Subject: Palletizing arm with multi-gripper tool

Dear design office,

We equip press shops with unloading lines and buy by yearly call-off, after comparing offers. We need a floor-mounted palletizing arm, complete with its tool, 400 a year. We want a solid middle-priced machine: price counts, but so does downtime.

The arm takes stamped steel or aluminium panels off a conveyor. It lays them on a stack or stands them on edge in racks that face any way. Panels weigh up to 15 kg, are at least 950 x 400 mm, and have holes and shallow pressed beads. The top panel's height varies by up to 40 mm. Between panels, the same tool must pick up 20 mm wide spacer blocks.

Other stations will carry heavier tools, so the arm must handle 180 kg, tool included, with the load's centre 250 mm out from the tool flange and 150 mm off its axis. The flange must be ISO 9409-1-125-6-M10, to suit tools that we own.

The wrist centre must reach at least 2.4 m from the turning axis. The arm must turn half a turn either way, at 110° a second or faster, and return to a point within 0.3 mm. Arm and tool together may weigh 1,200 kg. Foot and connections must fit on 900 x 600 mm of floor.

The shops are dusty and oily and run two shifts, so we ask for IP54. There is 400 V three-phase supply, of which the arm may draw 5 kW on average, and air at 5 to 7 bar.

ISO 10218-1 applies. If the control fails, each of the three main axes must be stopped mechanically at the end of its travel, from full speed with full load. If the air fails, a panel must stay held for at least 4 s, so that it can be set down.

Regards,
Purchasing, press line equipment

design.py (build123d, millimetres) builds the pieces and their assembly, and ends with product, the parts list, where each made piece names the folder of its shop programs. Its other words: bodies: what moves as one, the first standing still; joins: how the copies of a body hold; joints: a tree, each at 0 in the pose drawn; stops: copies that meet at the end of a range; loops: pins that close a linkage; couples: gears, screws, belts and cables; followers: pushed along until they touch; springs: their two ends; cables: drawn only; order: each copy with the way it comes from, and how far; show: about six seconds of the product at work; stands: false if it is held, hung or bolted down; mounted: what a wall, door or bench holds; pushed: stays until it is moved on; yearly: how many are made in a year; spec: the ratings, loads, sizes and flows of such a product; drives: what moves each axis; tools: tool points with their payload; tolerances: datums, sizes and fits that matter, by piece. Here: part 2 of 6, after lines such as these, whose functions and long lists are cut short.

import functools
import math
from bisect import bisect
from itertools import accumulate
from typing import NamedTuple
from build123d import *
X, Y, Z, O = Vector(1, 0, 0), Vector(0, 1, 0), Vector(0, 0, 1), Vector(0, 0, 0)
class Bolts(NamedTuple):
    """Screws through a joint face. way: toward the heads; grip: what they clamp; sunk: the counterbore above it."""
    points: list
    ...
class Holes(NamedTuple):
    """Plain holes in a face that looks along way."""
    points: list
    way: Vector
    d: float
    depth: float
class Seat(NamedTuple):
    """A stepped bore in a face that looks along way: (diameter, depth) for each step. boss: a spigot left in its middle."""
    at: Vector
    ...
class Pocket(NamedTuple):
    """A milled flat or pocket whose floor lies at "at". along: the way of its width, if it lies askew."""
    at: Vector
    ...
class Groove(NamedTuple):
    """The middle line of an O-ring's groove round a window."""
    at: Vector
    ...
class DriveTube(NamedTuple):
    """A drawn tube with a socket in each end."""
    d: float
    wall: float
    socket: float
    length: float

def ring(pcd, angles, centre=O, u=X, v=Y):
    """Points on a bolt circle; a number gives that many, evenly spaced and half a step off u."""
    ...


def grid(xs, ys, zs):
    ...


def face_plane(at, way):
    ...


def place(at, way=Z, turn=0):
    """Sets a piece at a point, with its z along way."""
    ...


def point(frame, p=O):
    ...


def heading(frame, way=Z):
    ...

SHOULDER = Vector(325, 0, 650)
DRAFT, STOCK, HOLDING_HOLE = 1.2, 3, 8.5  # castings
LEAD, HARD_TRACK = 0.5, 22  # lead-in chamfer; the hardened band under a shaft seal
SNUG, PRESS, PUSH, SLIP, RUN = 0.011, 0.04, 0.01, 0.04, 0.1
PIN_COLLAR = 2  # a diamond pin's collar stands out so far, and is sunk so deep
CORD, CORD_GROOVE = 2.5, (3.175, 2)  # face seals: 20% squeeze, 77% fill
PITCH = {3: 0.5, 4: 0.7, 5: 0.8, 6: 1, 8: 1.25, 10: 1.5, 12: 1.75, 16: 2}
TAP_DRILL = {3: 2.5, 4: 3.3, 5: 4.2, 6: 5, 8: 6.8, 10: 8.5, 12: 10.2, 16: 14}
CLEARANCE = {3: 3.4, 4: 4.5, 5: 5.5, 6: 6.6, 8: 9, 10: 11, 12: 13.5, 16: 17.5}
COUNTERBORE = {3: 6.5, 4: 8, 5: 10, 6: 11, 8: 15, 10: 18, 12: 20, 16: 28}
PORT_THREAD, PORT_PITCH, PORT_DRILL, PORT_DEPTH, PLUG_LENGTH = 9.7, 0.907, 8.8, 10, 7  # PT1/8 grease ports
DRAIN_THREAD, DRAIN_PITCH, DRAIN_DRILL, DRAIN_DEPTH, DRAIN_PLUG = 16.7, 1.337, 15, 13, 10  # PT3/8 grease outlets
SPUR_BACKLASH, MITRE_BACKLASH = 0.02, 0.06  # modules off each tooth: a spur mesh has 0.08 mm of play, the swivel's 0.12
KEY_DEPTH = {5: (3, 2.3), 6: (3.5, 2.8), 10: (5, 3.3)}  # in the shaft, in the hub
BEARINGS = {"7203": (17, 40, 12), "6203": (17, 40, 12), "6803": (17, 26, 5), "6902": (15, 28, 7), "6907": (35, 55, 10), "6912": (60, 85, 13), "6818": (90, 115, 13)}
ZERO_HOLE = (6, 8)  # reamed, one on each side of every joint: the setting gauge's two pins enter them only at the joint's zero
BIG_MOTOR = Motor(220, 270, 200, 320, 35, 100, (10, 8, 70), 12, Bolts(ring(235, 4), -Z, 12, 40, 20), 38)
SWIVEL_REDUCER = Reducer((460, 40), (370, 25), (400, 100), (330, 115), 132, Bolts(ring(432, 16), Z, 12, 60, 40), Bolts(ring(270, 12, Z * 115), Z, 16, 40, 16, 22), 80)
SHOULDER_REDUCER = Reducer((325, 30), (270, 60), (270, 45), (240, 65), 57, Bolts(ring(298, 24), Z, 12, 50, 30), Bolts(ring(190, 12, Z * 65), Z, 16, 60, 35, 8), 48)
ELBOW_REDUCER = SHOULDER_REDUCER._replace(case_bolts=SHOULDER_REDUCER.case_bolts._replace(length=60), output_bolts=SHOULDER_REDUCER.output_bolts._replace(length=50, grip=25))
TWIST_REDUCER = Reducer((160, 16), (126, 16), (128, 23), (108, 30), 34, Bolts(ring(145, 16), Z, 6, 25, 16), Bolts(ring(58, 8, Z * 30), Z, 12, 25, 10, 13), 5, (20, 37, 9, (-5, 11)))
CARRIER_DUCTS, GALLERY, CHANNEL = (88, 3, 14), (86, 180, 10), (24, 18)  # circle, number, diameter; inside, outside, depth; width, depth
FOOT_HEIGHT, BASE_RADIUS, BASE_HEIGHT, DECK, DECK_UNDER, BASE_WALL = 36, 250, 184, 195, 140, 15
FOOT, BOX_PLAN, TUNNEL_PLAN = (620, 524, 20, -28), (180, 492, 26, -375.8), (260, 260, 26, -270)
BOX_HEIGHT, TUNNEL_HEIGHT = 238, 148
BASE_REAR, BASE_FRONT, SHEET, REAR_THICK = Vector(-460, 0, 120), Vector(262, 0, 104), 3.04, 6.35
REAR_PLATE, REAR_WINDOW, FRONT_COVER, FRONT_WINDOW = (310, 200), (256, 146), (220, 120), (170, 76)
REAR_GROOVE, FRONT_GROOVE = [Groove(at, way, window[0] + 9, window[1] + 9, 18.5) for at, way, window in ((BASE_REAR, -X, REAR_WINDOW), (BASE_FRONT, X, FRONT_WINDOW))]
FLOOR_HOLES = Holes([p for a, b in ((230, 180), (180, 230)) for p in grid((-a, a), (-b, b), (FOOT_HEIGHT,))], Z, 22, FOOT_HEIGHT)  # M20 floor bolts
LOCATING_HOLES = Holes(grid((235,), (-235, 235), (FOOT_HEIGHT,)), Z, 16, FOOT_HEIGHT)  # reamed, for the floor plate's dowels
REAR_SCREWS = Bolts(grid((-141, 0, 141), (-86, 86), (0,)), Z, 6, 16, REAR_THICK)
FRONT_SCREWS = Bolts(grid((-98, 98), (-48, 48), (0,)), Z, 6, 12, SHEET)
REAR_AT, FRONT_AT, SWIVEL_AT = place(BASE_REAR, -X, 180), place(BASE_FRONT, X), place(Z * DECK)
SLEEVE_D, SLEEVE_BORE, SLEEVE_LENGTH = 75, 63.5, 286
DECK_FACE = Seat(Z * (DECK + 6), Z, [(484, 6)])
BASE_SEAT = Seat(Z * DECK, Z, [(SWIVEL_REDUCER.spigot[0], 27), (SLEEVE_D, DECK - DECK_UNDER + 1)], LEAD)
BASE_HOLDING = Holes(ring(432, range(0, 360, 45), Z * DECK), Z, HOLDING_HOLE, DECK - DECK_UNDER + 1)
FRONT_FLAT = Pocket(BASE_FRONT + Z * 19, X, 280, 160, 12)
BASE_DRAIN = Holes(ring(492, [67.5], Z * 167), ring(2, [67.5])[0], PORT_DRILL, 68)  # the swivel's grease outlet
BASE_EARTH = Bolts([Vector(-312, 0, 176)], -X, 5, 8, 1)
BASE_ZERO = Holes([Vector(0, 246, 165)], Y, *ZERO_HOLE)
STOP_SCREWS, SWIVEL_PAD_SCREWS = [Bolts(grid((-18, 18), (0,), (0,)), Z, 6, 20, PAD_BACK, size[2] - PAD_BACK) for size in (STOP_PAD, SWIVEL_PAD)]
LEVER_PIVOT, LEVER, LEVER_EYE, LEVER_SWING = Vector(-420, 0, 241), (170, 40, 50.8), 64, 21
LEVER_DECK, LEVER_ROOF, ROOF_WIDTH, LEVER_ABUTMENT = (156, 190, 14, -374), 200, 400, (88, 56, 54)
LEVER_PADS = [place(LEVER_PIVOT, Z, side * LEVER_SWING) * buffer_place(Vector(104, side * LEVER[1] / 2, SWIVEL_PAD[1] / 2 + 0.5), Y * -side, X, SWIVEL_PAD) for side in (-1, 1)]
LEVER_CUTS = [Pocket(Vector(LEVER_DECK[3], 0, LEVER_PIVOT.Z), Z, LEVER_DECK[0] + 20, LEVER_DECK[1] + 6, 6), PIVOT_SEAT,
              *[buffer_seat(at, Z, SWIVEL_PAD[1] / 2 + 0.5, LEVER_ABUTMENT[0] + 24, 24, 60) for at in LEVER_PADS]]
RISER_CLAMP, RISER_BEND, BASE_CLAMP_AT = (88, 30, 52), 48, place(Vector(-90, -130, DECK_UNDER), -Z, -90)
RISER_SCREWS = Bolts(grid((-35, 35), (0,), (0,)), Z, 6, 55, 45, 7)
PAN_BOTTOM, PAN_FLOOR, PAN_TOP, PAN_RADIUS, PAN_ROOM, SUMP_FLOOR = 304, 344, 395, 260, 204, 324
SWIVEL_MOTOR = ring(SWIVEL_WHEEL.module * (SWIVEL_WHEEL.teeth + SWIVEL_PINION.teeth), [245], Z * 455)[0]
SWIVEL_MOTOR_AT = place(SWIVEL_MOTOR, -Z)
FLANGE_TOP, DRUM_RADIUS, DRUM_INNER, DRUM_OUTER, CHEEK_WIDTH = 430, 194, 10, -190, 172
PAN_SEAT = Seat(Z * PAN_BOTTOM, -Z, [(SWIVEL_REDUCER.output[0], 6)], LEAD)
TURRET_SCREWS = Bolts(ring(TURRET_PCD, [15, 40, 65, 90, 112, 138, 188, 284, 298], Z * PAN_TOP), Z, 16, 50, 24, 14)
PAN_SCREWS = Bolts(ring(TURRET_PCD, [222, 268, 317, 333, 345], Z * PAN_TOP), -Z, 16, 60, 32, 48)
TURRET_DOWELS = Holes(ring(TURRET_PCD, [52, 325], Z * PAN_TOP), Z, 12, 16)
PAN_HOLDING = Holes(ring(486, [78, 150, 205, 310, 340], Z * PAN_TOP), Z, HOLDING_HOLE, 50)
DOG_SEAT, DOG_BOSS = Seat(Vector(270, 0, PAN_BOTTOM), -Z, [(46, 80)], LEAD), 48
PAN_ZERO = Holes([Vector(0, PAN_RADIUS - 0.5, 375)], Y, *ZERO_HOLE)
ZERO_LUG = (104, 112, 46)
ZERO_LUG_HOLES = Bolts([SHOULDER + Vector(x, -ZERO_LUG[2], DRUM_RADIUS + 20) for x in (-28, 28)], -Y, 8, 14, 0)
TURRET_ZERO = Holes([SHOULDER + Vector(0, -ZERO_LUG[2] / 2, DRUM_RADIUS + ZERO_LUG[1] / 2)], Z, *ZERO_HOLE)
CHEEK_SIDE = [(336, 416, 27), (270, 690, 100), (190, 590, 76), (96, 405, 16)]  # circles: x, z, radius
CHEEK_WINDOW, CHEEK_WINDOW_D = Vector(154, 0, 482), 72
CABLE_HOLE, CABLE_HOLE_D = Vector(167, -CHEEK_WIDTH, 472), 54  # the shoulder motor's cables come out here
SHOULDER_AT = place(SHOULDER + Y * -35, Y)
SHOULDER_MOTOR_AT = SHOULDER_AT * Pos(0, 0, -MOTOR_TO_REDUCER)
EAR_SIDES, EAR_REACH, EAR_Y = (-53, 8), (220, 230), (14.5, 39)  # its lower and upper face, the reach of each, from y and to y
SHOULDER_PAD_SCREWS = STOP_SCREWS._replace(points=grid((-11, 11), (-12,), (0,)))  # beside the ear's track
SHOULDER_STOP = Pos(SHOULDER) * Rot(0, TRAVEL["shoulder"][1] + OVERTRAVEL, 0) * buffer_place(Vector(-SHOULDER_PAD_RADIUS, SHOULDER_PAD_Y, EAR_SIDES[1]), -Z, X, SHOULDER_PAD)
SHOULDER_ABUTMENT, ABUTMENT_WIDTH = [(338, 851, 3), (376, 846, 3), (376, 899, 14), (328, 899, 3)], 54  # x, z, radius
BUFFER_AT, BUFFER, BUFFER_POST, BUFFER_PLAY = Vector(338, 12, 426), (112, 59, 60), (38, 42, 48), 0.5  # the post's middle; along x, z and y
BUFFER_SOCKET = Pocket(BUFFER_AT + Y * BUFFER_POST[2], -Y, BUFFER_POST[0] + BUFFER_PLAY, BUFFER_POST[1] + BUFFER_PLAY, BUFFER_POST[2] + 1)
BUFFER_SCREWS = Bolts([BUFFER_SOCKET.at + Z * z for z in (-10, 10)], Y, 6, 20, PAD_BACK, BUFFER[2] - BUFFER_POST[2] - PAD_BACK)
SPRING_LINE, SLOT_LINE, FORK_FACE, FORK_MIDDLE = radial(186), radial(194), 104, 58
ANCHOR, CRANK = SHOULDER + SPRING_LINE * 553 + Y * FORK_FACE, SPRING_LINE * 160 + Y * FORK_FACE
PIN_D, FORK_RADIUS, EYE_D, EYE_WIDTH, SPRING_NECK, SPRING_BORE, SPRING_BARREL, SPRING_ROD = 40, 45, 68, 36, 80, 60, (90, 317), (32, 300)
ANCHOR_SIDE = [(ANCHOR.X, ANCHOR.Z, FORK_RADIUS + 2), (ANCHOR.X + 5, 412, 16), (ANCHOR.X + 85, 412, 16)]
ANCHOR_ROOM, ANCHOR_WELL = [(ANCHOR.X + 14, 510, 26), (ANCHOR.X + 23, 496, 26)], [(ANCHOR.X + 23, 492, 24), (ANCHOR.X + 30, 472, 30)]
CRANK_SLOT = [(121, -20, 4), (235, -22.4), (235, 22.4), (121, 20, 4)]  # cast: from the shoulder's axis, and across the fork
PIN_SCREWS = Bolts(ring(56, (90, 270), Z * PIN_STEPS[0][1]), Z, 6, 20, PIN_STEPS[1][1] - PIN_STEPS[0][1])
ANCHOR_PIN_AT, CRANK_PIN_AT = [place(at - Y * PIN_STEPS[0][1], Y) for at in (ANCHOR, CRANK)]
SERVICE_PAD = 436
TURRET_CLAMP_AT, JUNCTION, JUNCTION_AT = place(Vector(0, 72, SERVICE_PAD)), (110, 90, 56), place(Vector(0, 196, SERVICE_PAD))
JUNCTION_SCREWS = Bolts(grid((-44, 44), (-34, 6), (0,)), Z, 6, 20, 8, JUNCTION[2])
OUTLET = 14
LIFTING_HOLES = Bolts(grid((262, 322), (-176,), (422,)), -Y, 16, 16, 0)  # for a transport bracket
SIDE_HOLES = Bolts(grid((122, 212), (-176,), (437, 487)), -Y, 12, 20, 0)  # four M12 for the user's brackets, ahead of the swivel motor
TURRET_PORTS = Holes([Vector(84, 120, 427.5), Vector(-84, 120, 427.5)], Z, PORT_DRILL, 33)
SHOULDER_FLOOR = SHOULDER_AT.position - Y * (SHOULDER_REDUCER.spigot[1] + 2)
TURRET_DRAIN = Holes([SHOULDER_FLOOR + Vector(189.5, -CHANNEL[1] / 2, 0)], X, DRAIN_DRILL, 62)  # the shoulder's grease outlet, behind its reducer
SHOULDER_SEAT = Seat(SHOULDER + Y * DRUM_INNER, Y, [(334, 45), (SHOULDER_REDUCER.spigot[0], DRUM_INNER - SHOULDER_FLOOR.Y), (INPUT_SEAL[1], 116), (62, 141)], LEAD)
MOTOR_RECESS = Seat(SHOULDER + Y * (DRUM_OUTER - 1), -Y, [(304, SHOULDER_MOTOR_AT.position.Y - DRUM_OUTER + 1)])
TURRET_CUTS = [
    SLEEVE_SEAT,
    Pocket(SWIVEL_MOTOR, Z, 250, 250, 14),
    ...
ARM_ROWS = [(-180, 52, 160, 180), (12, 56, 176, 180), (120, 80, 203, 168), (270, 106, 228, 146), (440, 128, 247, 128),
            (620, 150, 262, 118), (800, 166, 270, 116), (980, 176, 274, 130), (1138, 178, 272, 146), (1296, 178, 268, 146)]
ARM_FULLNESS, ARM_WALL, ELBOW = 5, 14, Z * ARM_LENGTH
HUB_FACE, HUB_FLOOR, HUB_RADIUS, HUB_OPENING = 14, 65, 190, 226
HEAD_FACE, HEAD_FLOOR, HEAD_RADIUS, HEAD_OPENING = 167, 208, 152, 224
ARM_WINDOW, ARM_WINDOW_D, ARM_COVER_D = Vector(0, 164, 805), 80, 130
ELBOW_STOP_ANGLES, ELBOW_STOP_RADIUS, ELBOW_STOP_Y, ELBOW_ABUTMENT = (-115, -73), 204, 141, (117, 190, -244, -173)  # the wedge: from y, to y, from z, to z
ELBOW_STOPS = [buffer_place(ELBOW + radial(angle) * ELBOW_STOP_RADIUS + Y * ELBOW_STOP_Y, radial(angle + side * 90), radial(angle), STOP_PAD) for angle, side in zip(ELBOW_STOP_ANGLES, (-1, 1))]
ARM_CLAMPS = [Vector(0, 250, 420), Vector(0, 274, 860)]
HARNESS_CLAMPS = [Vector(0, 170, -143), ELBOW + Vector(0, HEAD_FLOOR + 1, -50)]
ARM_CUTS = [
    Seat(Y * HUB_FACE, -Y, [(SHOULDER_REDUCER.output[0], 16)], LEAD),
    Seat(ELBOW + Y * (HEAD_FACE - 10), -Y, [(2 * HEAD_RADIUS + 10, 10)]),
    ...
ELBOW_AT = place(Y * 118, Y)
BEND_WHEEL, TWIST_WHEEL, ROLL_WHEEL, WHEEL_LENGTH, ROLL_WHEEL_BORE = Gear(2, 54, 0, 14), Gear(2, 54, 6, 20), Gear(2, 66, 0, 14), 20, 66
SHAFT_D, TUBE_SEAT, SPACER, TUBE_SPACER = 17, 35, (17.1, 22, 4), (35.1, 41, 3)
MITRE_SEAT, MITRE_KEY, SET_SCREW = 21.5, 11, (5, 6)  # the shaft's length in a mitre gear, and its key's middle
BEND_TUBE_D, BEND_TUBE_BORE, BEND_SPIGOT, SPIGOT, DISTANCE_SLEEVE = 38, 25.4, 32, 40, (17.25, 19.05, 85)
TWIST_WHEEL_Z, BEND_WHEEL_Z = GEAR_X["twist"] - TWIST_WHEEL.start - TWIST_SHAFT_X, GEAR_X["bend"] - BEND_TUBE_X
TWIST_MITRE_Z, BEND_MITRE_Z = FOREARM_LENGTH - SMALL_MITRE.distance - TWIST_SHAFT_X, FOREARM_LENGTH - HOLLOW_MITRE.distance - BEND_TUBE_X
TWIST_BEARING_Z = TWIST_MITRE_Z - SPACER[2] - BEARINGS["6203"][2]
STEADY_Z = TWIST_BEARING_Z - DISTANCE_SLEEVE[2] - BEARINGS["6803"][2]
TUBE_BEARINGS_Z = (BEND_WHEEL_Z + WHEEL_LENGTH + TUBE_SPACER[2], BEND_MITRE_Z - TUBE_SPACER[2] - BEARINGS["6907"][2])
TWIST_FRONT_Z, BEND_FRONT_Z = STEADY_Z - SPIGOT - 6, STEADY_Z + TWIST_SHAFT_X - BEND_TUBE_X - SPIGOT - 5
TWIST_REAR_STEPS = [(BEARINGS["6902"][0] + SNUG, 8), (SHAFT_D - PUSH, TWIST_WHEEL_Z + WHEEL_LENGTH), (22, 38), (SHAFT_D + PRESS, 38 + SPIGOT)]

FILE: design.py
TWIST_FRONT_STEPS = [(d, z - TWIST_FRONT_Z) for d, z in [
    (SHAFT_D + PRESS, TWIST_FRONT_Z + SPIGOT), (22, STEADY_Z - 2), (20, STEADY_Z), (SHAFT_D + SNUG, STEADY_Z + 6), (SHAFT_D - RUN, TWIST_BEARING_Z),
    (SHAFT_D + SNUG, TWIST_MITRE_Z - SPACER[2]), (SHAFT_D - PUSH, TWIST_MITRE_Z + MITRE_SEAT)]]
BEND_REAR_STEPS = [(TUBE_SEAT - PUSH, TUBE_BEARINGS_Z[0]), (TUBE_SEAT + SNUG, TUBE_BEARINGS_Z[0] + BEARINGS["6907"][2]), (BEND_TUBE_D, 185), (BEND_SPIGOT + PRESS, 185 + SPIGOT)]
BEND_FRONT_STEPS = [(d, z - BEND_FRONT_Z) for d, z in [
    (BEND_SPIGOT + PRESS, BEND_FRONT_Z + SPIGOT), (BEND_TUBE_D, TUBE_BEARINGS_Z[1]), (TUBE_SEAT + SNUG, BEND_MITRE_Z - TUBE_SPACER[2]), (TUBE_SEAT - PUSH, BEND_MITRE_Z + MITRE_SEAT)]]
BEND_REAR_BORES, BEND_FRONT_BORES = [(BEND_TUBE_BORE, BEND_REAR_STEPS[-1][1])], [(BEND_TUBE_BORE, SPIGOT + 3), (BEARINGS["6803"][1], BEND_FRONT_STEPS[-1][1])]
TWIST_MIDDLE_Z, BEND_MIDDLE_Z = TWIST_REAR_STEPS[-2][1], BEND_REAR_STEPS[-2][1]
TWIST_MIDDLE = DriveTube(22.225, 2.8, SHAFT_D, TWIST_FRONT_Z + SPIGOT - TWIST_MIDDLE_Z)
BEND_MIDDLE = DriveTube(38.1, 3.175, BEND_SPIGOT, BEND_FRONT_Z + SPIGOT - BEND_MIDDLE_Z)
TWIST_SHAFT_KEYS, BEND_TUBE_KEYS = [(wheel + WHEEL_LENGTH / 2, mitre - front + MITRE_KEY) for wheel, mitre, front in (
    (TWIST_WHEEL_Z, TWIST_MITRE_Z, TWIST_FRONT_Z), (BEND_WHEEL_Z, BEND_MITRE_Z, BEND_FRONT_Z))]  # in the rear end, and in the front end
FLANGE_D, FLANGE_THICK, FLANGE_PILOT = 160, 32, (80, 6)  # ISO 9409-1-125-6-M10
FLANGE_PLUG = (26.4, 1.814, 13)  # PT3/4: thread, pitch, length
FLANGE_BORES = [(TWIST_REDUCER.output[0], 4), (24.5, FLANGE_THICK - FLANGE_PILOT[1]), (FLANGE_PILOT[0], FLANGE_THICK)]
FLANGE_ZERO = Holes([Vector(FLANGE_D / 2, 0, 12)], X, *ZERO_HOLE)
FLANGE_BOLTS = TWIST_REDUCER.output_bolts.at(Pos(0, 0, FLANGE_BORES[0][1] - TWIST_REDUCER.output[1]))

# ---- Gripper: origin on the flange's face, x along the rails, z toward the wrist --------------------------------------
ADAPTER = (272, 306, 19)
TOOL_SCREWS = Bolts(ring(125, 6), -Z, 10, 35, ADAPTER[2])
TOOL_DOWEL, ADAPTER_PILOT = Holes(ring(125, [0]), Z, 10, 11), 5
ADAPTER_WINDOW = Seat(Z * ADAPTER_PILOT, Z, [(30, ADAPTER_PILOT + ADAPTER[2] + 0.5)])  # for the flange's plug
FLANGE_TAPS, FLANGE_DOWEL = TOOL_SCREWS.at(place(Z * FLANGE_THICK, -Z)), TOOL_DOWEL._replace(points=ring(125, [0], Z * FLANGE_THICK))
EDGE_BREAK = 0.3  # on the plates that are too long for the tumbler
RAIL, RAIL_Y, STATION_X, ROD_SPACING, PAD_TRAVEL = (796, 69.85, 19.05), 118, 338, 72, 50
RAIL_SCREWS = Bolts(grid((-120, -70, 70, 120), (0,), (0,)), Z, 8, 25, 10, 10)
CROSS_BAR = (25.4, 306, 19.05)
CROSS_BAR_SCREWS = Bolts(grid((0,), (-RAIL_Y - 20, -RAIL_Y + 20, RAIL_Y - 20, RAIL_Y + 20), (0,)), -Z, 8, 35, CROSS_BAR[2])
ROD_D, ROD_TOP, SHORT_ROD_TOP, ROD_BOTTOM, ROD_SOCKET = 15.875, 90, 70, -210, (15.9, 5)  # the right station's inner bushings are the short ones
ROD_FOOT = ROD_BOTTOM - ROD_SOCKET[1]
BUSH_D, BUSH_FLANGE = 36, (38, 64, 8)
BUSH_SCREWS = Bolts(grid((0,), (-25, 25), (0,)), -Z, 5, 20, BUSH_FLANGE[2])
ROD_XS = (-ROD_SPACING / 2, ROD_SPACING / 2)
ROD_POINTS = grid(ROD_XS, (-RAIL_Y, RAIL_Y), (0,))
RAIL_BUSHES = [Vector(side * STATION_X + x, 0, 0) for side in (-1, 1) for x in ROD_XS]
TIE_PLATE, ROD_BAR, PAD_BEAM = (110, 38, 6.35), (126, 31.75, 19.05), (38.1, 316, 31.75)
TIE_SCREWS = Bolts(grid(ROD_XS, (0,), (0,)), Z, 8, 20, TIE_PLATE[2])
CAP_D, CAP_SCREW = 30, TIE_SCREWS._replace(points=[O])
ROD_SCREWS = Bolts(grid(ROD_XS, (0,), (-ROD_SOCKET[1],)), -Z, 8, 20, 6, 9)
SPRING_WIRE, SPRING_D, SPRING_COILS, SPRING_FREE = 1.8, 21, 17, 220
SPRING_FITTED = -BUSH_FLANGE[2] - ROD_BOTTOM
# In each station an air cylinder stands on the pad's beam, and hangs by a floating joint from the cross bar. Vented, it lets the pad ride on its springs;
# with 5 bar on its rod's side it lifts the pad with 345 N
LIFT_AXIS, LIFT_PLATE, FINE_PITCH = Vector(-48, 66, 0), (32, 6.35), 1  # width, thickness
LIFT_D, LIFT_LENGTH, LIFT_BORE, LIFT_FOOT, LIFT_ROD, LIFT_PISTON, LIFT_JOINT = 36, 128, 32, 30, 12, 14, (26, 24)
LIFT_BASE = ROD_BOTTOM + LIFT_PLATE[1]
LIFT_PORT = Vector(0, -LIFT_D / 2 - OUTLET, LIFT_LENGTH - 16)
LIFT_SCREW = Bolts([O], Z, 8, 20, LIFT_PLATE[1])
LIFT_PLATE_SCREWS = Bolts(grid((0,), (-6.5, 6.5), (0,)), Z, 5, 20, LIFT_PLATE[1])
# the cylinder rises past the sensor, 2 mm off its face, after 19 of the pad's 50 mm
SENSOR_BRACKET, SENSOR_BRACKET_AT, SENSOR_GAP, SENSOR_TAIL = (25.4, 19.05, 50), place(Vector(0, LIFT_AXIS.Y, -CROSS_BAR[2]), Z, 90), 2, 14
SENSOR_THREAD = Bolts([Vector(0, -SENSOR_BRACKET[1] / 2, -38)], -Y, 12, (SENSOR_BRACKET[1] - LIFT_D) / 2 - LIFT_AXIS.X - SENSOR_GAP, 0)
BRACKET_SCREWS = LIFT_PLATE_SCREWS.at(Rot(0, 0, 90))._replace(length=35, grip=CROSS_BAR[2] + LIFT_PLATE[1])
RAIL_CLAMP_AT = place(Vector(-195, 0, RAIL[2]), Z, 45)
PAD, PAD_CORNER, PAD_PLATE, FOAM, COUNTERSINK = (120, 320, 40), 4, 4.76, 25, 9
PAD_ROOM = Pocket(Z * -26, -Z, 85, 279, PAD[2] - 26)
PAD_GROOVE = Groove(Z * -PAD[2], -Z, PAD_ROOM.width + 6.5, PAD_ROOM.height + 6.5, 13)
PAD_TOP, PAD_SHIFTS = ROD_BOTTOM - PAD_BEAM[2], (38, 0)  # the left pad is set outboard, by its second pair of holes
PAD_SCREWS = Bolts(grid((0,), (-RAIL_Y, RAIL_Y), (0,)), Z, 8, 45, PAD_BEAM[2])
PAD_PLATE_SCREWS = Bolts(grid((-51, 51), (-150, -75, 0, 75, 150), (-PAD[2],)), -Z, 4, 12, PAD_PLATE)
# fourteen cells hold 450 N at -60 kPa; the ball of each one's valve shuts it if it is uncovered, and it then leaks 0.3 litres a minute
PAD_CELLS, CELL_D, ORIFICE_D = grid((-22, 22), range(-132, 133, 44), (0,)), 26, 2
CELL_TAPS, CELL_VALVE = Bolts([p + Z * PAD_PLATE for p in PAD_CELLS], Z, 5, 4.5, 0), (8, 10)  # across its flats, height
PAD_PORT, PAD_DUCT = Bolts([Vector(PAD[0] / 2, 0, -15)], X, 12, 9, 0), Holes([PAD_ROOM.at + X * 32], -Z, 8.5, 11)
PAD_PORT_HOLE = Holes(PAD_PORT.points, X, PAD_PORT.size - FINE_PITCH, 33)
# an elbow fitting: its thread, where its head begins and ends, the head's diameter, and its spout's height and length
HOSE_FITTING, VALVE_FITTING, FITTING_BORE = (12, 8, 30, 20, 19, 28), (12, 10, 32, 24, 22, 22), 8
# A side plate stands on the end of the right near rod bar. The side unit so rises with its pad, and its drawn-back fingers stay 16 mm above the foam's face all through the pad's travel
SIDE_PLATE = (12.7, 69.85, 156)
SIDE_PLATE_AT = Rot(0, 0, 180) * Pos(ROD_BAR[0] / 2, 0, SIDE_PLATE[2] - ROD_BAR[2])
SIDE_PLATE_SCREWS = Bolts(grid((0,), (-8.5, 8.5), (ROD_BAR[2] / 2 - SIDE_PLATE[2],)), X, 6, 16, 6.2, 6.5)
GUARD_PLATE, GUARD_STEP = (SIDE_PLATE[0], 50.8, 225), (4, 60)  # it shields the left springs up to the rail; the depth and length of its step
GUARD_REBATE = Pocket(Vector(GUARD_PLATE[0] - GUARD_STEP[0], 0, GUARD_PLATE[2] - SIDE_PLATE[2]), X, GUARD_PLATE[1] + 30, 2 * GUARD_STEP[1], GUARD_STEP[0] + 1)
SLIDE_BODY, SLIDE_TABLE, SLIDE_TOP, SLIDE_STROKE = (34, 56, 120), 22, 0, 50
SLIDE_SCREWS = Bolts(grid((SIDE_PLATE[0],), (-20, 20), (-18, -103)), -X, 5, 16, 7, 7)
SWITCH_SLOT, TABLE_HOLE = (4, 3), (4, 6)  # width and depth, in the sides of the slide's body and table
SLIDE_AXIS = Vector(SIDE_PLATE[0] + SLIDE_BODY[0] / 2, 0, SLIDE_TOP - SLIDE_BODY[2])
SLIDE_PORTS, CHUCK_AT = grid((SLIDE_AXIS.X,), (-14, 14), (SLIDE_TOP,)), SLIDE_AXIS + Vector(SLIDE_TABLE / 2 + 6, 0, -10)
# A manifold on the near rail carries the valves of the two lifts, the fingers and the slide
MANIFOLD, MANIFOLD_AT, LINE_D, LINE_HEIGHT, COLLET = (100, 56, 19), Vector(232, 23, RAIL[2]), 8, 7, (10, 4)
MANIFOLD_SCREWS = Bolts(grid((-45, 45), (-8,), (0,)), Z, 4, 25, 14, 6)
PILOT_VALVE, PILOT_VALVE_POINTS = (19, 56, 16), grid((-30, -10, 10, 30), (0,), (MANIFOLD[2],))
PILOT_VALVE_SCREWS = Bolts(grid((0,), (-18, 18), (0,)), Z, 3, 20, 12, 5)
MANIFOLD_PORTS = {"supply": (Vector(-MANIFOLD[0] / 2, -20, LINE_HEIGHT), -X), "lead": (Vector(-MANIFOLD[0] / 2, 21, LINE_HEIGHT + 4), -X),
                  **{name: (Vector(12 * k - 20, MANIFOLD[1] / 2, LINE_HEIGHT + 2), Y) for k, name in enumerate(("left pad", "right pad", "open", "close", "up", "down"))}}
GAUGE_PORT, PRESSURE_SWITCH = Bolts([Vector(-38, MANIFOLD[1] / 2, MANIFOLD[2] / 2)], Y, 10, 8, 0), (16, 34)
CABLE_TIE, CABLE_TIE_XS = (3.6, 1.2), (138, 146, 158, 166)
# the side unit's fingers close from 27 to 15 mm, on something beyond the panel's edge
CHUCK, JAW, JAW_X, JAW_STROKE, FINGER = (64, 36, 24), (16, 22, 8), 23, 6, (19.05, 25.4, 60)
CHUCK_SCREWS = Bolts(grid((0,), (-12, 12), (0,)), -Z, 4, 25, 18, 7)
FINGER_SCREWS = Bolts(grid((0,), (-7, 7), (0,)), -Z, 3, 20, 15, FINGER[2] - 14)
VALVE_PLATE, VALVE_PLATE_AT = (140, 96, 4.76), place(Vector(4, -ADAPTER[1] / 2, -39), -Y)
VALVE_PLATE_SCREWS = Bolts(grid((32, 58), (29.5,), (0,)), Z, 6, 16, VALVE_PLATE[2])
VALVE, VALVE_AT = (80, 56, 44), Vector(-23, 14, VALVE_PLATE[2])
SILENCER = Bolts([Vector(27, VALVE[1] / 2, VALVE[2] / 2)], Y, 10, 8, 0)
VALVE_INLETS = Bolts(grid((-28, -2), (VALVE[1] / 2,), (VALVE[2] / 2,)), Y, *PAD_PORT[2:])  # the air comes in by one, and goes on to the manifold by the other
VALVE_OUTLET = VALVE_INLETS._replace(points=[Vector(16, -VALVE[1] / 2, VALVE[2] / 2)], way=-Y)
COIL, COIL_AT = (32, 30, 46), Vector(-25, -VALVE[1] / 2, VALVE[2] / 2)
FILTER, TEE = (44, 12, 48), (22, 28, 32)  # diameter, neck, length; diameter, drop, arm
FILTER_OUTLET = VALVE_OUTLET._replace(points=[Z * FILTER[2]], way=Z)
VALVE_SCREWS = Bolts(grid((-30, 30), (-18,), (0,)), -Z, 5, 12, VALVE_PLATE[2])
# the box that gathers the gripper's leads hangs behind the valve plate
SENSOR_BOX, SENSOR_BOX_AT = (110, 28, 30), place(Vector(10, -133, -ADAPTER[2]), -Z)
SENSOR_BOX_SCREWS = Bolts(grid((-44, 14), (0,), (0,)), Z, 5, 20, 10, SENSOR_BOX[2])
SENSOR_BOX_OUTLETS = {"user": (Vector(-SENSOR_BOX[0] / 2 - OUTLET, 0, 15), -X, 14), "coil": (Vector(-24, 0, SENSOR_BOX[2] + OUTLET), Z, 8),
                      **{name: (Vector(15 * k - 40, -SENSOR_BOX[1] / 2 - OUTLET, 19), -Y, 8)
                         for k, name in enumerate(("left ejector", "left sensor", "pressure", "manifold", "right sensor", "right ejector"))}}
# An ejector lies under each half of the near rail, on a hanger at the rail's inner edge; the hanger's leg holds the vacuum hose. The right one's sizes
HANGER, HANGER_THICK, HANGER_Y = [(176, 18, 4), (176, -54, 6), (212, -54, 6), (212, -104, 6), (272, -104, 6), (272, 18, 4)], 6.35, RAIL[1] / 2 - RAIL_Y
EJECTOR, EJECTOR_AT, EJECTOR_PORTS, VACUUM_SWITCH = (184, 34, 34), (172, -37), {"air": 22, "vacuum": 80}, (30, 28, 36, -28)  # the switch: its sizes, and its place along
HOSE_HOLDER, HOSE_HOLDER_AT, HOSE_D = (34, 18, EJECTOR[2]), (EJECTOR_AT[0] + EJECTOR_PORTS["vacuum"], -90), 12
HANGER_SCREWS = Bolts(grid((192, 256), (HANGER_Y,), (RAIL[2] / 2,)), Y, 5, 16, HANGER_THICK)
EJECTOR_SCREWS = Bolts(grid((14, 64), (0,), (0,)), Z, 4, 40, EJECTOR[2])
HOSE_HOLDER_SCREWS = Bolts(grid((-11.5, 11.5), (0,), (0,)), Z, 4, 40, HOSE_HOLDER[2])


# ---- Features ---------------------------------------------------------------------------------------------------------
def outline(corners, on=Plane.XY):
    """A polygon; a third number rounds that corner."""
    with BuildSketch() as sketch:
        Polygon(*[c[:2] for c in corners], align=None)
        for u, v, *radius in corners:
            if radius:
                fillet(sketch.vertices().sort_by_distance((u, v, 0))[0], radius[0])
    return on * sketch.face()


def hull(circles, on=Plane.XY, inset=0):
    """The outline of a band round circles (u, v, radius), listed anticlockwise."""
    circles = [(Vector(u, v), r - inset) for u, v, r in circles]
    pairs = list(zip(circles, circles[1:] + circles[:1]))
    normals = [math.atan2((q - p).Y, (q - p).X) - math.acos((r - s) / (q - p).length) for (p, r), (q, s) in pairs]
    edges = []
    for k, ((p, r), (q, s)) in enumerate(pairs):
        before, after = normals[k - 1], normals[k]
        ways = [Vector(math.cos(a), math.sin(a)) for a in (before, before + (after - before) % math.tau / 2, after)]
        edges += [Edge.make_three_point_arc(*[p + w * r for w in ways]), Edge.make_line(p + ways[2] * r, q + ways[2] * s)]
    return on * Face(Wire(edges))


def box_corners(width, height, radius, u=0, v=0):
    return [(u + a * width / 2, v + b * height / 2, radius) for a, b in ((1, -1), (1, 1), (-1, 1), (-1, -1))]


def side_plane(y):
    return Plane.XZ.offset(-y)


def drafted(face, way, height, edge=0, mode=Mode.ADD, draft=DRAFT):
    """A cast body that narrows from face along way, with its far edge rounded."""
    with BuildPart() as boss:
        extrude(face if face.normal_at().dot(way) > 0 else -face, height, taper=draft)
        if edge:
            fillet(boss.faces().sort_by(Axis(O, way))[-1].edges(), edge)
    add(boss.part, mode=mode)


def turned(profile, at=O, way=Z, mode=Mode.ADD):
    """Revolves (radius, height) points about way, at one point or at each of a list."""
    with BuildPart() as round_part:
        revolve(outline(profile, Plane.XZ), Axis.Z)
    with Locations(*[face_plane(p, way) for p in (at if isinstance(at, list) else [at])]):
        add(round_part.part, mode=mode)


def tube(bore, outside, start, end, at=O, way=Z, mode=Mode.ADD):
    turned([(bore / 2, start), (outside / 2, start), (outside / 2, end), (bore / 2, end)], at, way, mode)


def block(size, at=O, radius=0, way=Z, mode=Mode.ADD):
    """A block that stands on "at", with its upright edges rounded."""
    corners = [c if radius else c[:2] for c in box_corners(size[0], size[1], radius)]
    extrude(outline(corners, face_plane(at, way)), size[2], dir=way, mode=mode)


def stepped(steps, inside=False, lead=LEAD):
    """The line of a turned shaft or bore from z = 0: (diameter, end) for each step, with a lead-in on every open edge."""
    sign, points, start = -1 if inside else 1, [], 0
    for k, (d, end) in enumerate(steps):
        opens = [lead and (not 0 <= j < len(steps) or sign * (d - steps[j][0]) > 3 * lead) for j in (k - 1, k + 1)]
        points += [(d / 2 - sign * lead, start), (d / 2, start + lead)] if opens[0] else [(d / 2, start)]
        points += [(d / 2, end - lead), (d / 2 - sign * lead, end)] if opens[1] else [(d / 2, end)]
        start = end
    return points


def shaft(steps, bores=()):
    turned(stepped(steps) + (stepped(bores, inside=True)[::-1] if bores else [(0, steps[-1][1]), (0, 0)]))


def cut(*features):
    """Machines seats and pockets."""
    for f in features:
        if isinstance(f, Pocket):
            floor = face_plane(f.at, f.way) if f.along is None else Plane(f.at, x_dir=f.along, z_dir=f.way)
            extrude(outline(box_corners(f.width, f.height, f.radius), floor), f.depth, dir=f.way, mode=Mode.SUBTRACT)
            continue
        profile, top = [], 0
        for d, depth in f.steps:
            mouth = [(d / 2 + f.lead, -top), (d / 2, -top - f.lead)] if f.lead and not f.boss else [(d / 2, -top)]
            profile, top = profile + mouth + [(d / 2, -depth)], depth
        middle = [(f.boss / 2, -f.lead), (f.boss / 2 - f.lead, 0)] if f.boss and f.lead else [(f.boss / 2, 0)]
        turned(profile + [(f.boss / 2, -top)] + middle, f.at, f.way, Mode.SUBTRACT)


def groove_line(g, out=0):
    return outline(box_corners(g.width + 2 * out, g.height + 2 * out, g.radius + out)).outer_wire()


def groove(g):
    wide, deep = CORD_GROOVE
    extrude(face_plane(g.at, g.way) * Face(groove_line(g, wide / 2), [groove_line(g, -wide / 2)]), deep, dir=-g.way, mode=Mode.SUBTRACT)


def face_off(at, way):
    """Takes off all that stands beyond a machined face."""
    split(bisect_by=face_plane(at, way), keep=Keep.BOTTOM)


def drill_point(d, depth):
    return [(d / 2, -depth), (0, -depth - 0.3 * d)]


def drill(holes, above=0):
    turned([(0, above), (holes.d / 2, above), *drill_point(holes.d, holes.depth)], holes.points, holes.way, Mode.SUBTRACT)


def reamer_drill(d):
    return round(d - (0.2 if d <= 13 else 0.5), 1)


def ream(holes):
    """Dowel holes, with a lead-in and the drilled hole under them."""
    r, drilled = holes.d / 2, reamer_drill(holes.d)
    turned([(0, 0), (r + LEAD, 0), (r, -LEAD), (r, -holes.depth), (drilled / 2, -holes.depth), *drill_point(drilled, holes.depth + 1)], holes.points, holes.way, Mode.SUBTRACT)


def pin_recess(holes):
    """The counterbore on the last of the dowel holes, in which the joint shuts in the diamond pin's collar."""
    return Seat(holes.points[-1], holes.way, [(holes.d + 2 * PIN_COLLAR + 1, PIN_COLLAR)])


def tap(bolts, through=0):
    """Tapped holes: blind ones are drilled three pitches deeper than their thread."""
    r, core, depth = bolts.size / 2, TAP_DRILL[bolts.size], through or bolts.thread
    end = [(0, -depth)] if through else [(core / 2, -depth), *drill_point(core, depth + 3 * PITCH[bolts.size])]
    turned([(0, 0), (r, 0), (r, -depth), *end], bolts.points, bolts.way, Mode.SUBTRACT)


def clear(bolts):
    """Clearance holes, with their counterbores."""
    r, wide, top = CLEARANCE[bolts.size] / 2, COUNTERBORE[bolts.size] / 2, bolts.grip + bolts.sunk
    turned([(0, 0), (r, 0), (r, bolts.grip), *([(wide, bolts.grip), (wide, top)] if bolts.sunk else []), (0, top)], bolts.points, bolts.way, Mode.SUBTRACT)


def pipe_thread(holes):
    return (DRAIN_THREAD, DRAIN_PITCH, DRAIN_DEPTH) if holes.d == DRAIN_DRILL else (PORT_THREAD, PORT_PITCH, PORT_DEPTH)


def port(holes):
    """Grease ports."""
    d, _, depth = pipe_thread(holes)
    turned([(0, 8), (d / 2, 8), (d / 2, -depth), (holes.d / 2, -depth), *drill_point(holes.d, holes.depth)], holes.points, holes.way, Mode.SUBTRACT)


def zero_holes(*patterns):
    for holes in patterns:
        drill(holes, above=1)


def circlip_groove(clip, at, way=Z):
    tube(*sorted((clip.groove, clip.edge)), 0, clip.width, at, way, Mode.SUBTRACT)


def key_seat(d, key, z):
    """A shaft's keyway, on its +x side."""
    with BuildSketch(Plane((d / 2 - KEY_DEPTH[key[0]][0], 0, z), x_dir=Z, z_dir=X)) as slot:
        SlotOverall(key[2], key[0])
    extrude(slot.sketch, key[1], mode=Mode.SUBTRACT)


def keyway(d, key, length, start=0):
    """A hub's keyway, on its +x side."""
    reach = d / 2 + KEY_DEPTH[key[0]][1]
    block((reach, key[0], length), Vector(reach / 2, 0, start), mode=Mode.SUBTRACT)


def flank(module, teeth, radii, backlash):
    """Half the angle that a 20 degree involute tooth takes at each radius."""
    base, involute = module * teeth / 2 * math.cos(math.radians(20)), lambda a: math.tan(a) - a
    return [(math.pi / 2 - backlash) / teeth + involute(math.radians(20)) - involute(math.acos(min(base / r, 1))) for r in radii]


def toothed(sides):
    """A closed wire through the flanks of all teeth, each given as points from root to tip or back."""
    edges = []
    for side, following in zip(sides, sides[1:] + sides[:1]):
        edges += [Edge.make_spline(side), Edge.make_line(side[-1], following[0])]
    return Wire(edges)


def cut_teeth(gear):
    """Spur teeth in a blank; one stands on +x."""
    radii = [gear.module * (gear.teeth / 2 + h) for h in (-1.25, -0.7, -0.2, 0.4, 1.05)]
    half = list(zip(radii, flank(gear.module, gear.teeth, radii, SPUR_BACKLASH)))
    sides = [[ring(2 * r, [360 * k / gear.teeth + side * math.degrees(a)], Z * gear.start)[0] for r, a in half[::-side]] for k in range(gear.teeth) for side in (-1, 1)]
    rim = Wire.make_circle(gear.tip / 2 + 2, Plane.XY.offset(gear.start))
    extrude(Face(rim, [toothed(sides)]), gear.end - gear.start, dir=Z, mode=Mode.SUBTRACT)


def blend(part, radius):
    """Fillets the inside corners that the last feature made."""
    fillet(part.edges(Select.NEW), radius)


def arm_section(z, y0, y1, half):
    """The lower arm's outline at height z: a full oval that leans in from the parting, x = 0."""
    y, wide, edges, power = (y0 + y1) / 2, (y1 - y0) / 2, [], 2 / ARM_FULLNESS
    lean = math.tan(math.radians(1.5)) * half
    for deep in (half, -half):
        turns = [k * math.pi / 400 for k in range(401)]
        rise = [abs(math.sin(t)) ** power if 0 < k < 400 else 0 for k, t in enumerate(turns)]
        fine = [Vector(deep * r, y + (wide - lean * r) * math.copysign(abs(math.cos(t)) ** power, math.cos(t)), z) for t, r in zip(turns, rise)]
        run = [0, *accumulate((b - a).length for a, b in zip(fine, fine[1:]))]
        spots = [(bisect(run, s := run[-1] * k / 12) - 1, s) for k in range(1, 12)]
        points = [fine[0], *(fine[i] + (fine[i + 1] - fine[i]) * ((s - run[i]) / (run[i + 1] - run[i])) for i, s in spots), fine[-1]]
        ways = [Vector(way * deep, -lean, 0).normalized() * (run[-1] / 12) for way in (1, -1)]
        edges.append(Edge.make_spline(points, ways, parameters=list(range(13)), scale=False))
    return Wire(edges)


def arm_loft(wall=0, count=36):
    """The lower arm's skin, or the room inside it: its rows closed by a barrel at each end, lofted at even steps."""
    rows = [(z, y0 + wall, y1 - wall, half - wall) for z, y0, y1, half in ARM_ROWS]
    parts = (0.12, 0.25, 0.4, 0.55, 0.7, 0.82, 0.92, 0.98, 1)
    ends = [[(z + way * (wall + half * (1 - math.sqrt(1 - f * f))), y0, y1, half * f) for f in parts[::way]] for (z, y0, y1, half), way in ((rows[0], 1), (rows[-1], -1))]
    lean = [[(r[0], *(a + (b - a) * (r[0] - first[0]) / (second[0] - first[0]) for a, b in zip(first[1:3], second[1:3])), r[3]) for r in end]
            for end, first, second in zip(ends, (rows[0], rows[-1]), (rows[1], rows[-2]))]
    rows = lean[0] + rows[2:-2] + lean[1]
    steps = [math.hypot(b[0] - a[0], b[3] - a[3]) for a, b in zip(rows, rows[1:])]
    rates = [[(v - u) / h for u, v in zip(a, b)] for a, b, h in zip(rows, rows[1:], steps)]
    slopes = [rates[0], *([2 * p * q / (p + q) if p * q > 0 else 0 for p, q in zip(a, b)] for a, b in zip(rates, rates[1:])), rates[-1]]
    run, sections = [0, *accumulate(steps)], []
    for i in range(count):
        s = run[-1] * i / (count - 1)
        k = min(bisect(run, s), len(steps)) - 1
        t, h = (s - run[k]) / steps[k], steps[k]
        row = [(1 + 2 * t) * (1 - t) ** 2 * a + t * (1 - t) ** 2 * h * p + t * t * (3 - 2 * t) * b + t * t * (t - 1) * h * q for a, b, p, q in zip(rows[k], rows[k + 1], slopes[k], slopes[k + 1])]
        sections.append(arm_section(*row))
    return Solid.make_loft(sections)


def cored(seat, steps=1):
    """The cast hole for the first steps of a seat, smaller by the stock."""
    profile, top = [(0, STOCK + 8)], -STOCK - 8
    for d, depth in seat.steps[:steps]:
        profile, top = profile + [(d / 2 - STOCK, -top), (d / 2 - STOCK, STOCK - depth)], depth - STOCK
    turned(profile + [(0, -top)], seat.at, seat.way)


def gallery(floor, drain):
    """The core for the grease gallery in the floor of a reducer's seat, and for its channel to the outlet."""
    (inside, outside, depth), (wide, deep), end = GALLERY, CHANNEL, SHOULDER_REDUCER.spigot[0] / 2 - STOCK - 1
    turned([(inside / 2, STOCK + 1), (inside / 2, -depth, 4), (outside / 2, -depth, 4), (outside / 2, STOCK + 1)], floor, Y)
    start = (inside + outside) / 4
    drafted(outline(box_corners(end - start, wide, 6), face_plane(floor + drain.way * ((start + end) / 2) + Y * (STOCK + 1), Y)), -Y, deep + STOCK + 1, 3)


def ridge(at, way, pull):
    """Drafts an end face to both sides of the parting."""
    for side in (pull, -pull):
        split(bisect_by=Plane(at, z_dir=way + side * math.tan(math.radians(DRAFT))), keep=Keep.BOTTOM)


def lying(profile, at, way, pull):
    """A turned body that lies on the parting."""
    heights = [corner[1] for corner in profile]
    with BuildPart() as body:
        turned(profile, at, way)
        ridge(at + way * min(heights), -way, pull)
        ridge(at + way * max(heights), way, pull)
    add(body.part)


def pad(at, way, radius, depth, flare, pull=X):
    """A round boss on the parting, with stock on its face."""
    stock = STOCK + radius // 60
    lying([(0, stock), (radius, stock), (radius + flare, -depth), (0, -depth)], at, way, pull)


# ---- Castings: the outer body, the core, and the machined piece -----------------------------------------------------
def base_plans(z, inset=0):
    """The outlines of the drum, the tunnel and the connector box."""
    floor = Plane.XY.offset(z)
    return [Face(Wire.make_circle(BASE_RADIUS - inset, floor)),
            *[outline(box_corners(length - 2 * inset, width - 2 * inset, radius - inset, x), floor) for length, width, radius, x in (TUNNEL_PLAN, BOX_PLAN)]]


@functools.cache
def base_body():
    floor, (drum, tunnel, box) = Plane.XY.offset(-STOCK), base_plans(-STOCK)
    with BuildPart() as body:
        drafted(drum, Z, BASE_HEIGHT + STOCK, 6)
        drafted(tunnel, Z, TUNNEL_HEIGHT + STOCK, 14)
        blend(body, 10)
        drafted(box, Z, BOX_HEIGHT + STOCK, 12)
        blend(body, 10)
        drafted(outline(box_corners(110, 244, 12, BASE_FRONT.X - 48), floor), Z, 172, 4)
        blend(body, 8)
        drafted(outline(box_corners(*FOOT), floor), Z, FOOT_HEIGHT + STOCK, 4)
        blend(body, 6)
        turned([(0, 170), (236, 170), (233, DECK + STOCK), (0, DECK + STOCK)])
        blend(body, 5)
        turned([(0, 171), (180, 171, 4), (182, DECK + STOCK), (0, DECK + STOCK)], mode=Mode.SUBTRACT)
        drafted(outline(box_corners(*LEVER_DECK), Plane.XY.offset(LEVER_ROOF)), Z, LEVER_PIVOT.Z + STOCK - LEVER_ROOF)
        long, thick, high = LEVER_ABUTMENT
        for at in LEVER_PADS:
            middle = point(at, Z * ((STOCK - thick) / 2))
            drafted(outline(box_corners(long, thick + STOCK, 8), Plane((middle.X, middle.Y, BOX_HEIGHT - 6), x_dir=heading(at, X), z_dir=Z)), Z, LEVER_PIVOT.Z + high - BOX_HEIGHT + 6, 3)
    return body.part


@functools.cache
def base_core():
    with BuildPart() as core:
        for plan, roof in zip(base_plans(-STOCK - 1, BASE_WALL), (DECK_UNDER, DECK_UNDER - 8, BOX_HEIGHT - BASE_WALL)):
            drafted(plan, Z, roof + STOCK + 1, 5)
        face_off(BASE_REAR + X * 22, -X)
        block((BOX_PLAN[0], ROOF_WIDTH, BOX_HEIGHT - LEVER_ROOF), Vector(BOX_PLAN[3], 0, LEVER_ROOF), mode=Mode.SUBTRACT)
        block((*REAR_WINDOW, 60), BASE_REAR + X * 40, 14, -X)
        block((*FRONT_WINDOW, 80), BASE_FRONT - X * 60, 14, X)
        tube(0, SLEEVE_D - 2 * STOCK, 100, 180)
        tube(0, 24, 0, 30, BASE_EARTH.points, X, Mode.SUBTRACT)
    return core.part

LEVER_TAPS, BASE_CLAMP_TAPS = [SWIVEL_PAD_SCREWS.at(at) for at in LEVER_PADS], RISER_SCREWS.at(BASE_CLAMP_AT)


def make_base():
    with BuildPart() as base:
        add(base_body())
        add(base_core(), mode=Mode.SUBTRACT)
        face_off(O, -Z)
        face_off(BASE_REAR, -X)
        cut(DECK_FACE, BASE_SEAT, FRONT_FLAT, *LEVER_CUTS)
        groove(REAR_GROOVE)
        groove(FRONT_GROOVE)
        drill(FLOOR_HOLES)
        drill(LOCATING_HOLES)
        drill(BASE_HOLDING)
        zero_holes(BASE_ZERO)
        port(BASE_DRAIN)
        for bolts in (SWIVEL_REDUCER.case_bolts.at(SWIVEL_AT), REAR_SCREWS.at(REAR_AT), FRONT_SCREWS.at(FRONT_AT), BASE_EARTH, BASE_CLAMP_TAPS, *LEVER_TAPS):
            tap(bolts)
    return base.part


@functools.cache
def gear_pan_body():
    top, lobe = PAN_TOP + STOCK, Vector(SWIVEL_MOTOR.X, SWIVEL_MOTOR.Y, 0)
    with BuildPart() as body:
        drafted(hull([(0, 0, PAN_RADIUS), (lobe.X, lobe.Y, 108)], Plane.XY.offset(top)), -Z, 50, 12)
        turned([(0, PAN_BOTTOM - STOCK), (208, PAN_BOTTOM - STOCK), (210, 322, 20), (238, 350), (0, 350)])
        blend(body, 12)
        turned([(0, SUMP_FLOOR - 14), (62, SUMP_FLOOR - 14, 10), (84, 350), (0, 350)], lobe)
        blend(body, 12)
        drafted(hull([(190, 0, DOG_BOSS - 10), (DOG_SEAT.at.X, 0, DOG_BOSS)], Plane.XY.offset(top)), -Z, top - PAN_BOTTOM + STOCK)
        turned([(0, -STOCK), (20.5, -STOCK), (17, 77, 6), (0, 77)], DOG_SEAT.at, mode=Mode.SUBTRACT)
    return body.part


@functools.cache
def gear_pan_core():
    top = PAN_TOP + STOCK + 1
    with BuildPart() as core:
        turned([(0, PAN_BOTTOM - 4), (69, PAN_BOTTOM - 4), (71, PAN_FLOOR, 4), (PAN_ROOM - 2, PAN_FLOOR, 5), (PAN_ROOM, top), (0, top)])
        turned([(0, SUMP_FLOOR), (44, SUMP_FLOOR, 5), (47, top), (0, top)], Vector(SWIVEL_MOTOR.X, SWIVEL_MOTOR.Y, 0))
    return core.part


def make_gear_pan():
    with BuildPart() as pan:
        add(gear_pan_body())
        add(gear_pan_core(), mode=Mode.SUBTRACT)
        face_off(Z * PAN_TOP, Z)
        face_off(Z * PAN_BOTTOM, -Z)
        cut(PAN_SEAT, DOG_SEAT)
        clear(SWIVEL_REDUCER.output_bolts.at(SWIVEL_AT))
        tap(TURRET_SCREWS)
        clear(PAN_SCREWS)
        ream(TURRET_DOWELS)
        cut(pin_recess(TURRET_DOWELS))
        drill(PAN_HOLDING)
        zero_holes(PAN_ZERO)
    return pan.part


def turret_slab(plan, top, reach=400):
    """A level part of the turret; it thins to both sides from the parting, y = 0."""
    fall, under = reach * math.tan(math.radians(1.03)), PAN_TOP - 5.9
    with BuildPart() as slab:
        extrude(Plane.XY.offset(under) * plan, top - under, dir=Z)
        wedge = [(-reach, under + fall), (0, under), (reach, under + fall), (reach, top - fall), (0, top), (-reach, top - fall)]
        extrude(outline(wedge, Plane.YZ), reach, both=True, mode=Mode.INTERSECT)
    add(slab.part)


@functools.cache
def turret_body():
    with BuildPart() as body:
        drafted(hull(CHEEK_SIDE, side_plane(0)), -Y, CHEEK_WIDTH, 11)
        turned([(0, DRUM_OUTER), (DRUM_RADIUS - 8, DRUM_OUTER, 16), (DRUM_RADIUS, 0), (0, 0)], SHOULDER, Y)
        blend(body, 12)
        turned([(0, 0), (DRUM_RADIUS, 0), (DRUM_RADIUS - 0.5, DRUM_INNER + STOCK), (0, DRUM_INNER + STOCK)], SHOULDER, Y)
        for x in sorted({p.X for p in SIDE_HOLES.points}):
            bosses = [(p.X, p.Z, 14) for p in SIDE_HOLES.points if p.X == x]
            drafted(hull(bosses, side_plane(-150)), -Y, -150 - SIDE_HOLES.points[0].Y, 2)
        drafted(hull([(p.X, p.Z, 17) for p in LIFTING_HOLES.points], side_plane(-150)), -Y, -150 - LIFTING_HOLES.points[0].Y, 2)
        turret_slab(hull([(0, 0, PAN_RADIUS), (SWIVEL_MOTOR.X, SWIVEL_MOTOR.Y, 112)]), FLANGE_TOP)
        turret_slab(outline([(SWIVEL_MOTOR.X + 114, 0), (SWIVEL_MOTOR.X - 118, 0), (SWIVEL_MOTOR.X - 110, -323, 24), (SWIVEL_MOTOR.X + 106, -323, 24)]), SWIVEL_MOTOR.Z + 10)
        turret_slab(outline([(60, 0), (55, 215, 10), (-55, 215, 10), (-60, 0), (-58, -70, 10), (58, -70, 10)]), SERVICE_PAD + 7)
        drafted(hull(ANCHOR_SIDE, side_plane(0)), Y, FORK_FACE + STOCK, 2)
        drafted(outline(SHOULDER_ABUTMENT, side_plane(0)), Y, ABUTMENT_WIDTH, 1.5)
        drafted(outline(box_corners(*BUFFER_POST[:2], BUFFER_SOCKET.radius, BUFFER_AT.X, BUFFER_AT.Z), side_plane(0)), Y, BUFFER_SOCKET.at.Y, 2)
        lug = outline(box_corners(*ZERO_LUG[:2], 14, SHOULDER.X, SHOULDER.Z + DRUM_RADIUS), side_plane(0))
        drafted(lug, -Y, ZERO_LUG[2], 6)
        drafted(lug, Y, DRUM_INNER - 1)
    return body.part


@functools.cache
def turret_core():
    with BuildPart() as core:
        extrude(hull(CHEEK_SIDE, side_plane(-24), 22), CHEEK_WIDTH - 54, dir=-Y)
        face_off(Z * (PAN_TOP + 28), -Z)
        turned([(0, -DRUM_OUTER), (172, -DRUM_OUTER), (172, 76), (190, 56), (190, 0), (0, 0)], SHOULDER, -Y, Mode.SUBTRACT)
        tube(0, CHEEK_WINDOW_D, -1, 100, CHEEK_WINDOW, -Y)
        tube(0, CABLE_HOLE_D, -1, 40, CABLE_HOLE, Y)
        cored(SHOULDER_SEAT, 2)
        gallery(SHOULDER_FLOOR, TURRET_DRAIN)
        tube(0, 56, 0, -DRUM_OUTER, SHOULDER, -Y)
        cored(MOTOR_RECESS)
        drafted(hull(ANCHOR_ROOM, side_plane(-1)), Y, 82, 10)
        drafted(hull(ANCHOR_WELL, side_plane(10)), Y, 68, 10)
        fork = TURRET_CUTS[-1]
        block((fork.width, fork.height - 2 * STOCK, fork.depth), fork.at - Z * STOCK)
        block((30, fork.height - 2 * STOCK, 40), fork.at - Z * 40, 8)
    return core.part


def make_turret():
    with BuildPart() as turret:
        add(turret_body())
        add(turret_core(), mode=Mode.SUBTRACT)
        face_off(Z * PAN_TOP, -Z)
        cut(*TURRET_CUTS)
        clear(TURRET_SCREWS)
        ream(TURRET_DOWELS._replace(way=-Z))
        port(TURRET_PORTS)
        port(TURRET_DRAIN)
        zero_holes(TURRET_ZERO)
        for bolts in TURRET_TAPS + TURRET_JIG_TAPS:
            tap(bolts)
    return turret.part


TURRET_TAPS = [SHOULDER_REDUCER.case_bolts.at(SHOULDER_AT), BIG_MOTOR.bolts.at(SHOULDER_MOTOR_AT), BIG_MOTOR.bolts.at(SWIVEL_MOTOR_AT),
               RISER_SCREWS.at(TURRET_CLAMP_AT), JUNCTION_SCREWS.at(JUNCTION_AT), SIDE_HOLES, PIN_SCREWS.at(ANCHOR_PIN_AT)]
TURRET_JIG_TAPS = [ZERO_LUG_HOLES, LIFTING_HOLES, SHOULDER_PAD_SCREWS.at(SHOULDER_STOP), BUFFER_SCREWS, PAN_SCREWS]


@functools.cache
def lower_arm_body():
    with BuildPart() as body:
        add(arm_loft())
        lying([(0, HUB_FACE - 5.5), (HUB_RADIUS, HUB_FACE - 5.5), (HUB_RADIUS, 96, 30), (150, 130), (0, 130)], O, Y, X)
        lying([(0, HEAD_FACE - 5.5), (HEAD_RADIUS, HEAD_FACE - 5.5), (HEAD_RADIUS, 216, 20), (120, 242), (0, 242)], ELBOW, Y, X)
        with BuildPart() as lug:
            turned([(0, -FORK_FACE), (FORK_RADIUS, -FORK_FACE), (FORK_RADIUS, 0), (FORK_RADIUS - 12, 4), (0, 4)], CRANK, Y)
            ridge(Y * (HUB_FACE - 5.5), -Y, X)
            ridge(CRANK + Y * 4, Y, X)
        add(lug.part)
        with BuildPart() as ear:
            root = [(EAR_Y[i], EAR_SIDES[k], 4) for i, k in ((0, 0), (1, 0), (1, 1), (0, 1))]
            drafted(outline(root, face_plane(X * CRANK.X, X)), -X, EAR_REACH[1] + CRANK.X)
            lower, upper = [Vector(-reach, 0, z) for reach, z in zip(EAR_REACH, EAR_SIDES)]
            face_off(upper, (upper - lower).cross(Y).normalized())
            fillet(ear.faces().sort_by(Axis.X)[0].edges(), 2)
        add(ear.part)
        extrude(outline(CRANK_SLOT, Plane(Y * FORK_MIDDLE, x_dir=SLOT_LINE, z_dir=SLOT_LINE.cross(Y))), HUB_RADIUS, both=True, mode=Mode.SUBTRACT)
        pad(HARNESS_CLAMPS[0], Y, 35, 40, 1)
        pad(ARM_WINDOW - Y * 4, -Y, ARM_COVER_D / 2 + 6, 20, 14)
        with BuildPart() as wedge:
            y0, y1, z0, z1 = ELBOW_ABUTMENT
            for way in (X, -X):
                drafted(outline([(y0, z0, 4), (y1, z0, 4), (y1, z1, 4), (y0, z1, 4)], face_plane(ELBOW, X)), way, 70)
            for at in ELBOW_STOPS:
                face_off(point(at, Z * STOCK), heading(at))
        add(wedge.part)
        for at in ARM_CLAMPS:
            pad(at, Y, 39, 16, 10)
    return body.part


@functools.cache
def lower_arm_core():
    with BuildPart() as core:
        add(arm_loft(ARM_WALL))
        tube(0, 280, HEAD_FACE, HEAD_FLOOR + STOCK, ELBOW, Y, Mode.SUBTRACT)
        tube(0, 100, -FORK_FACE, FORK_FACE, CRANK, Y, Mode.SUBTRACT)
        block((2 * (CRANK_SLOT[2][1] + ARM_WALL), 2 * HUB_RADIUS, 100), SLOT_LINE * (CRANK_SLOT[0][0] - ARM_WALL) + Y * FORK_MIDDLE, way=SLOT_LINE, mode=Mode.SUBTRACT)
        block((130, 140, 36), ELBOW + Vector(-15, HEAD_FACE, 12 - ELBOW_STOP_RADIUS), 20, Y, Mode.SUBTRACT)
        tube(0, ARM_COVER_D, -30, 22, ARM_WINDOW, Y, Mode.SUBTRACT)
        tube(0, HUB_OPENING, HUB_FLOOR + STOCK, 215, O, Y)
        tube(0, HEAD_OPENING, HEAD_FLOOR + STOCK + 4, 285, ELBOW, Y)
        tube(0, ARM_WINDOW_D, -16, 40, ARM_WINDOW, Y)
        for seat in ARM_CUTS[0:3:2]:
            cored(seat)
    return core.part


ARM_BOLTS = [SHOULDER_REDUCER.output_bolts.at(Pos(-SHOULDER) * SHOULDER_AT), ELBOW_REDUCER.output_bolts.at(Pos(ELBOW) * ELBOW_AT)]
ARM_JIG_TAPS = [PIN_SCREWS.at(CRANK_PIN_AT), *[STOP_SCREWS.at(at) for at in ELBOW_STOPS]]
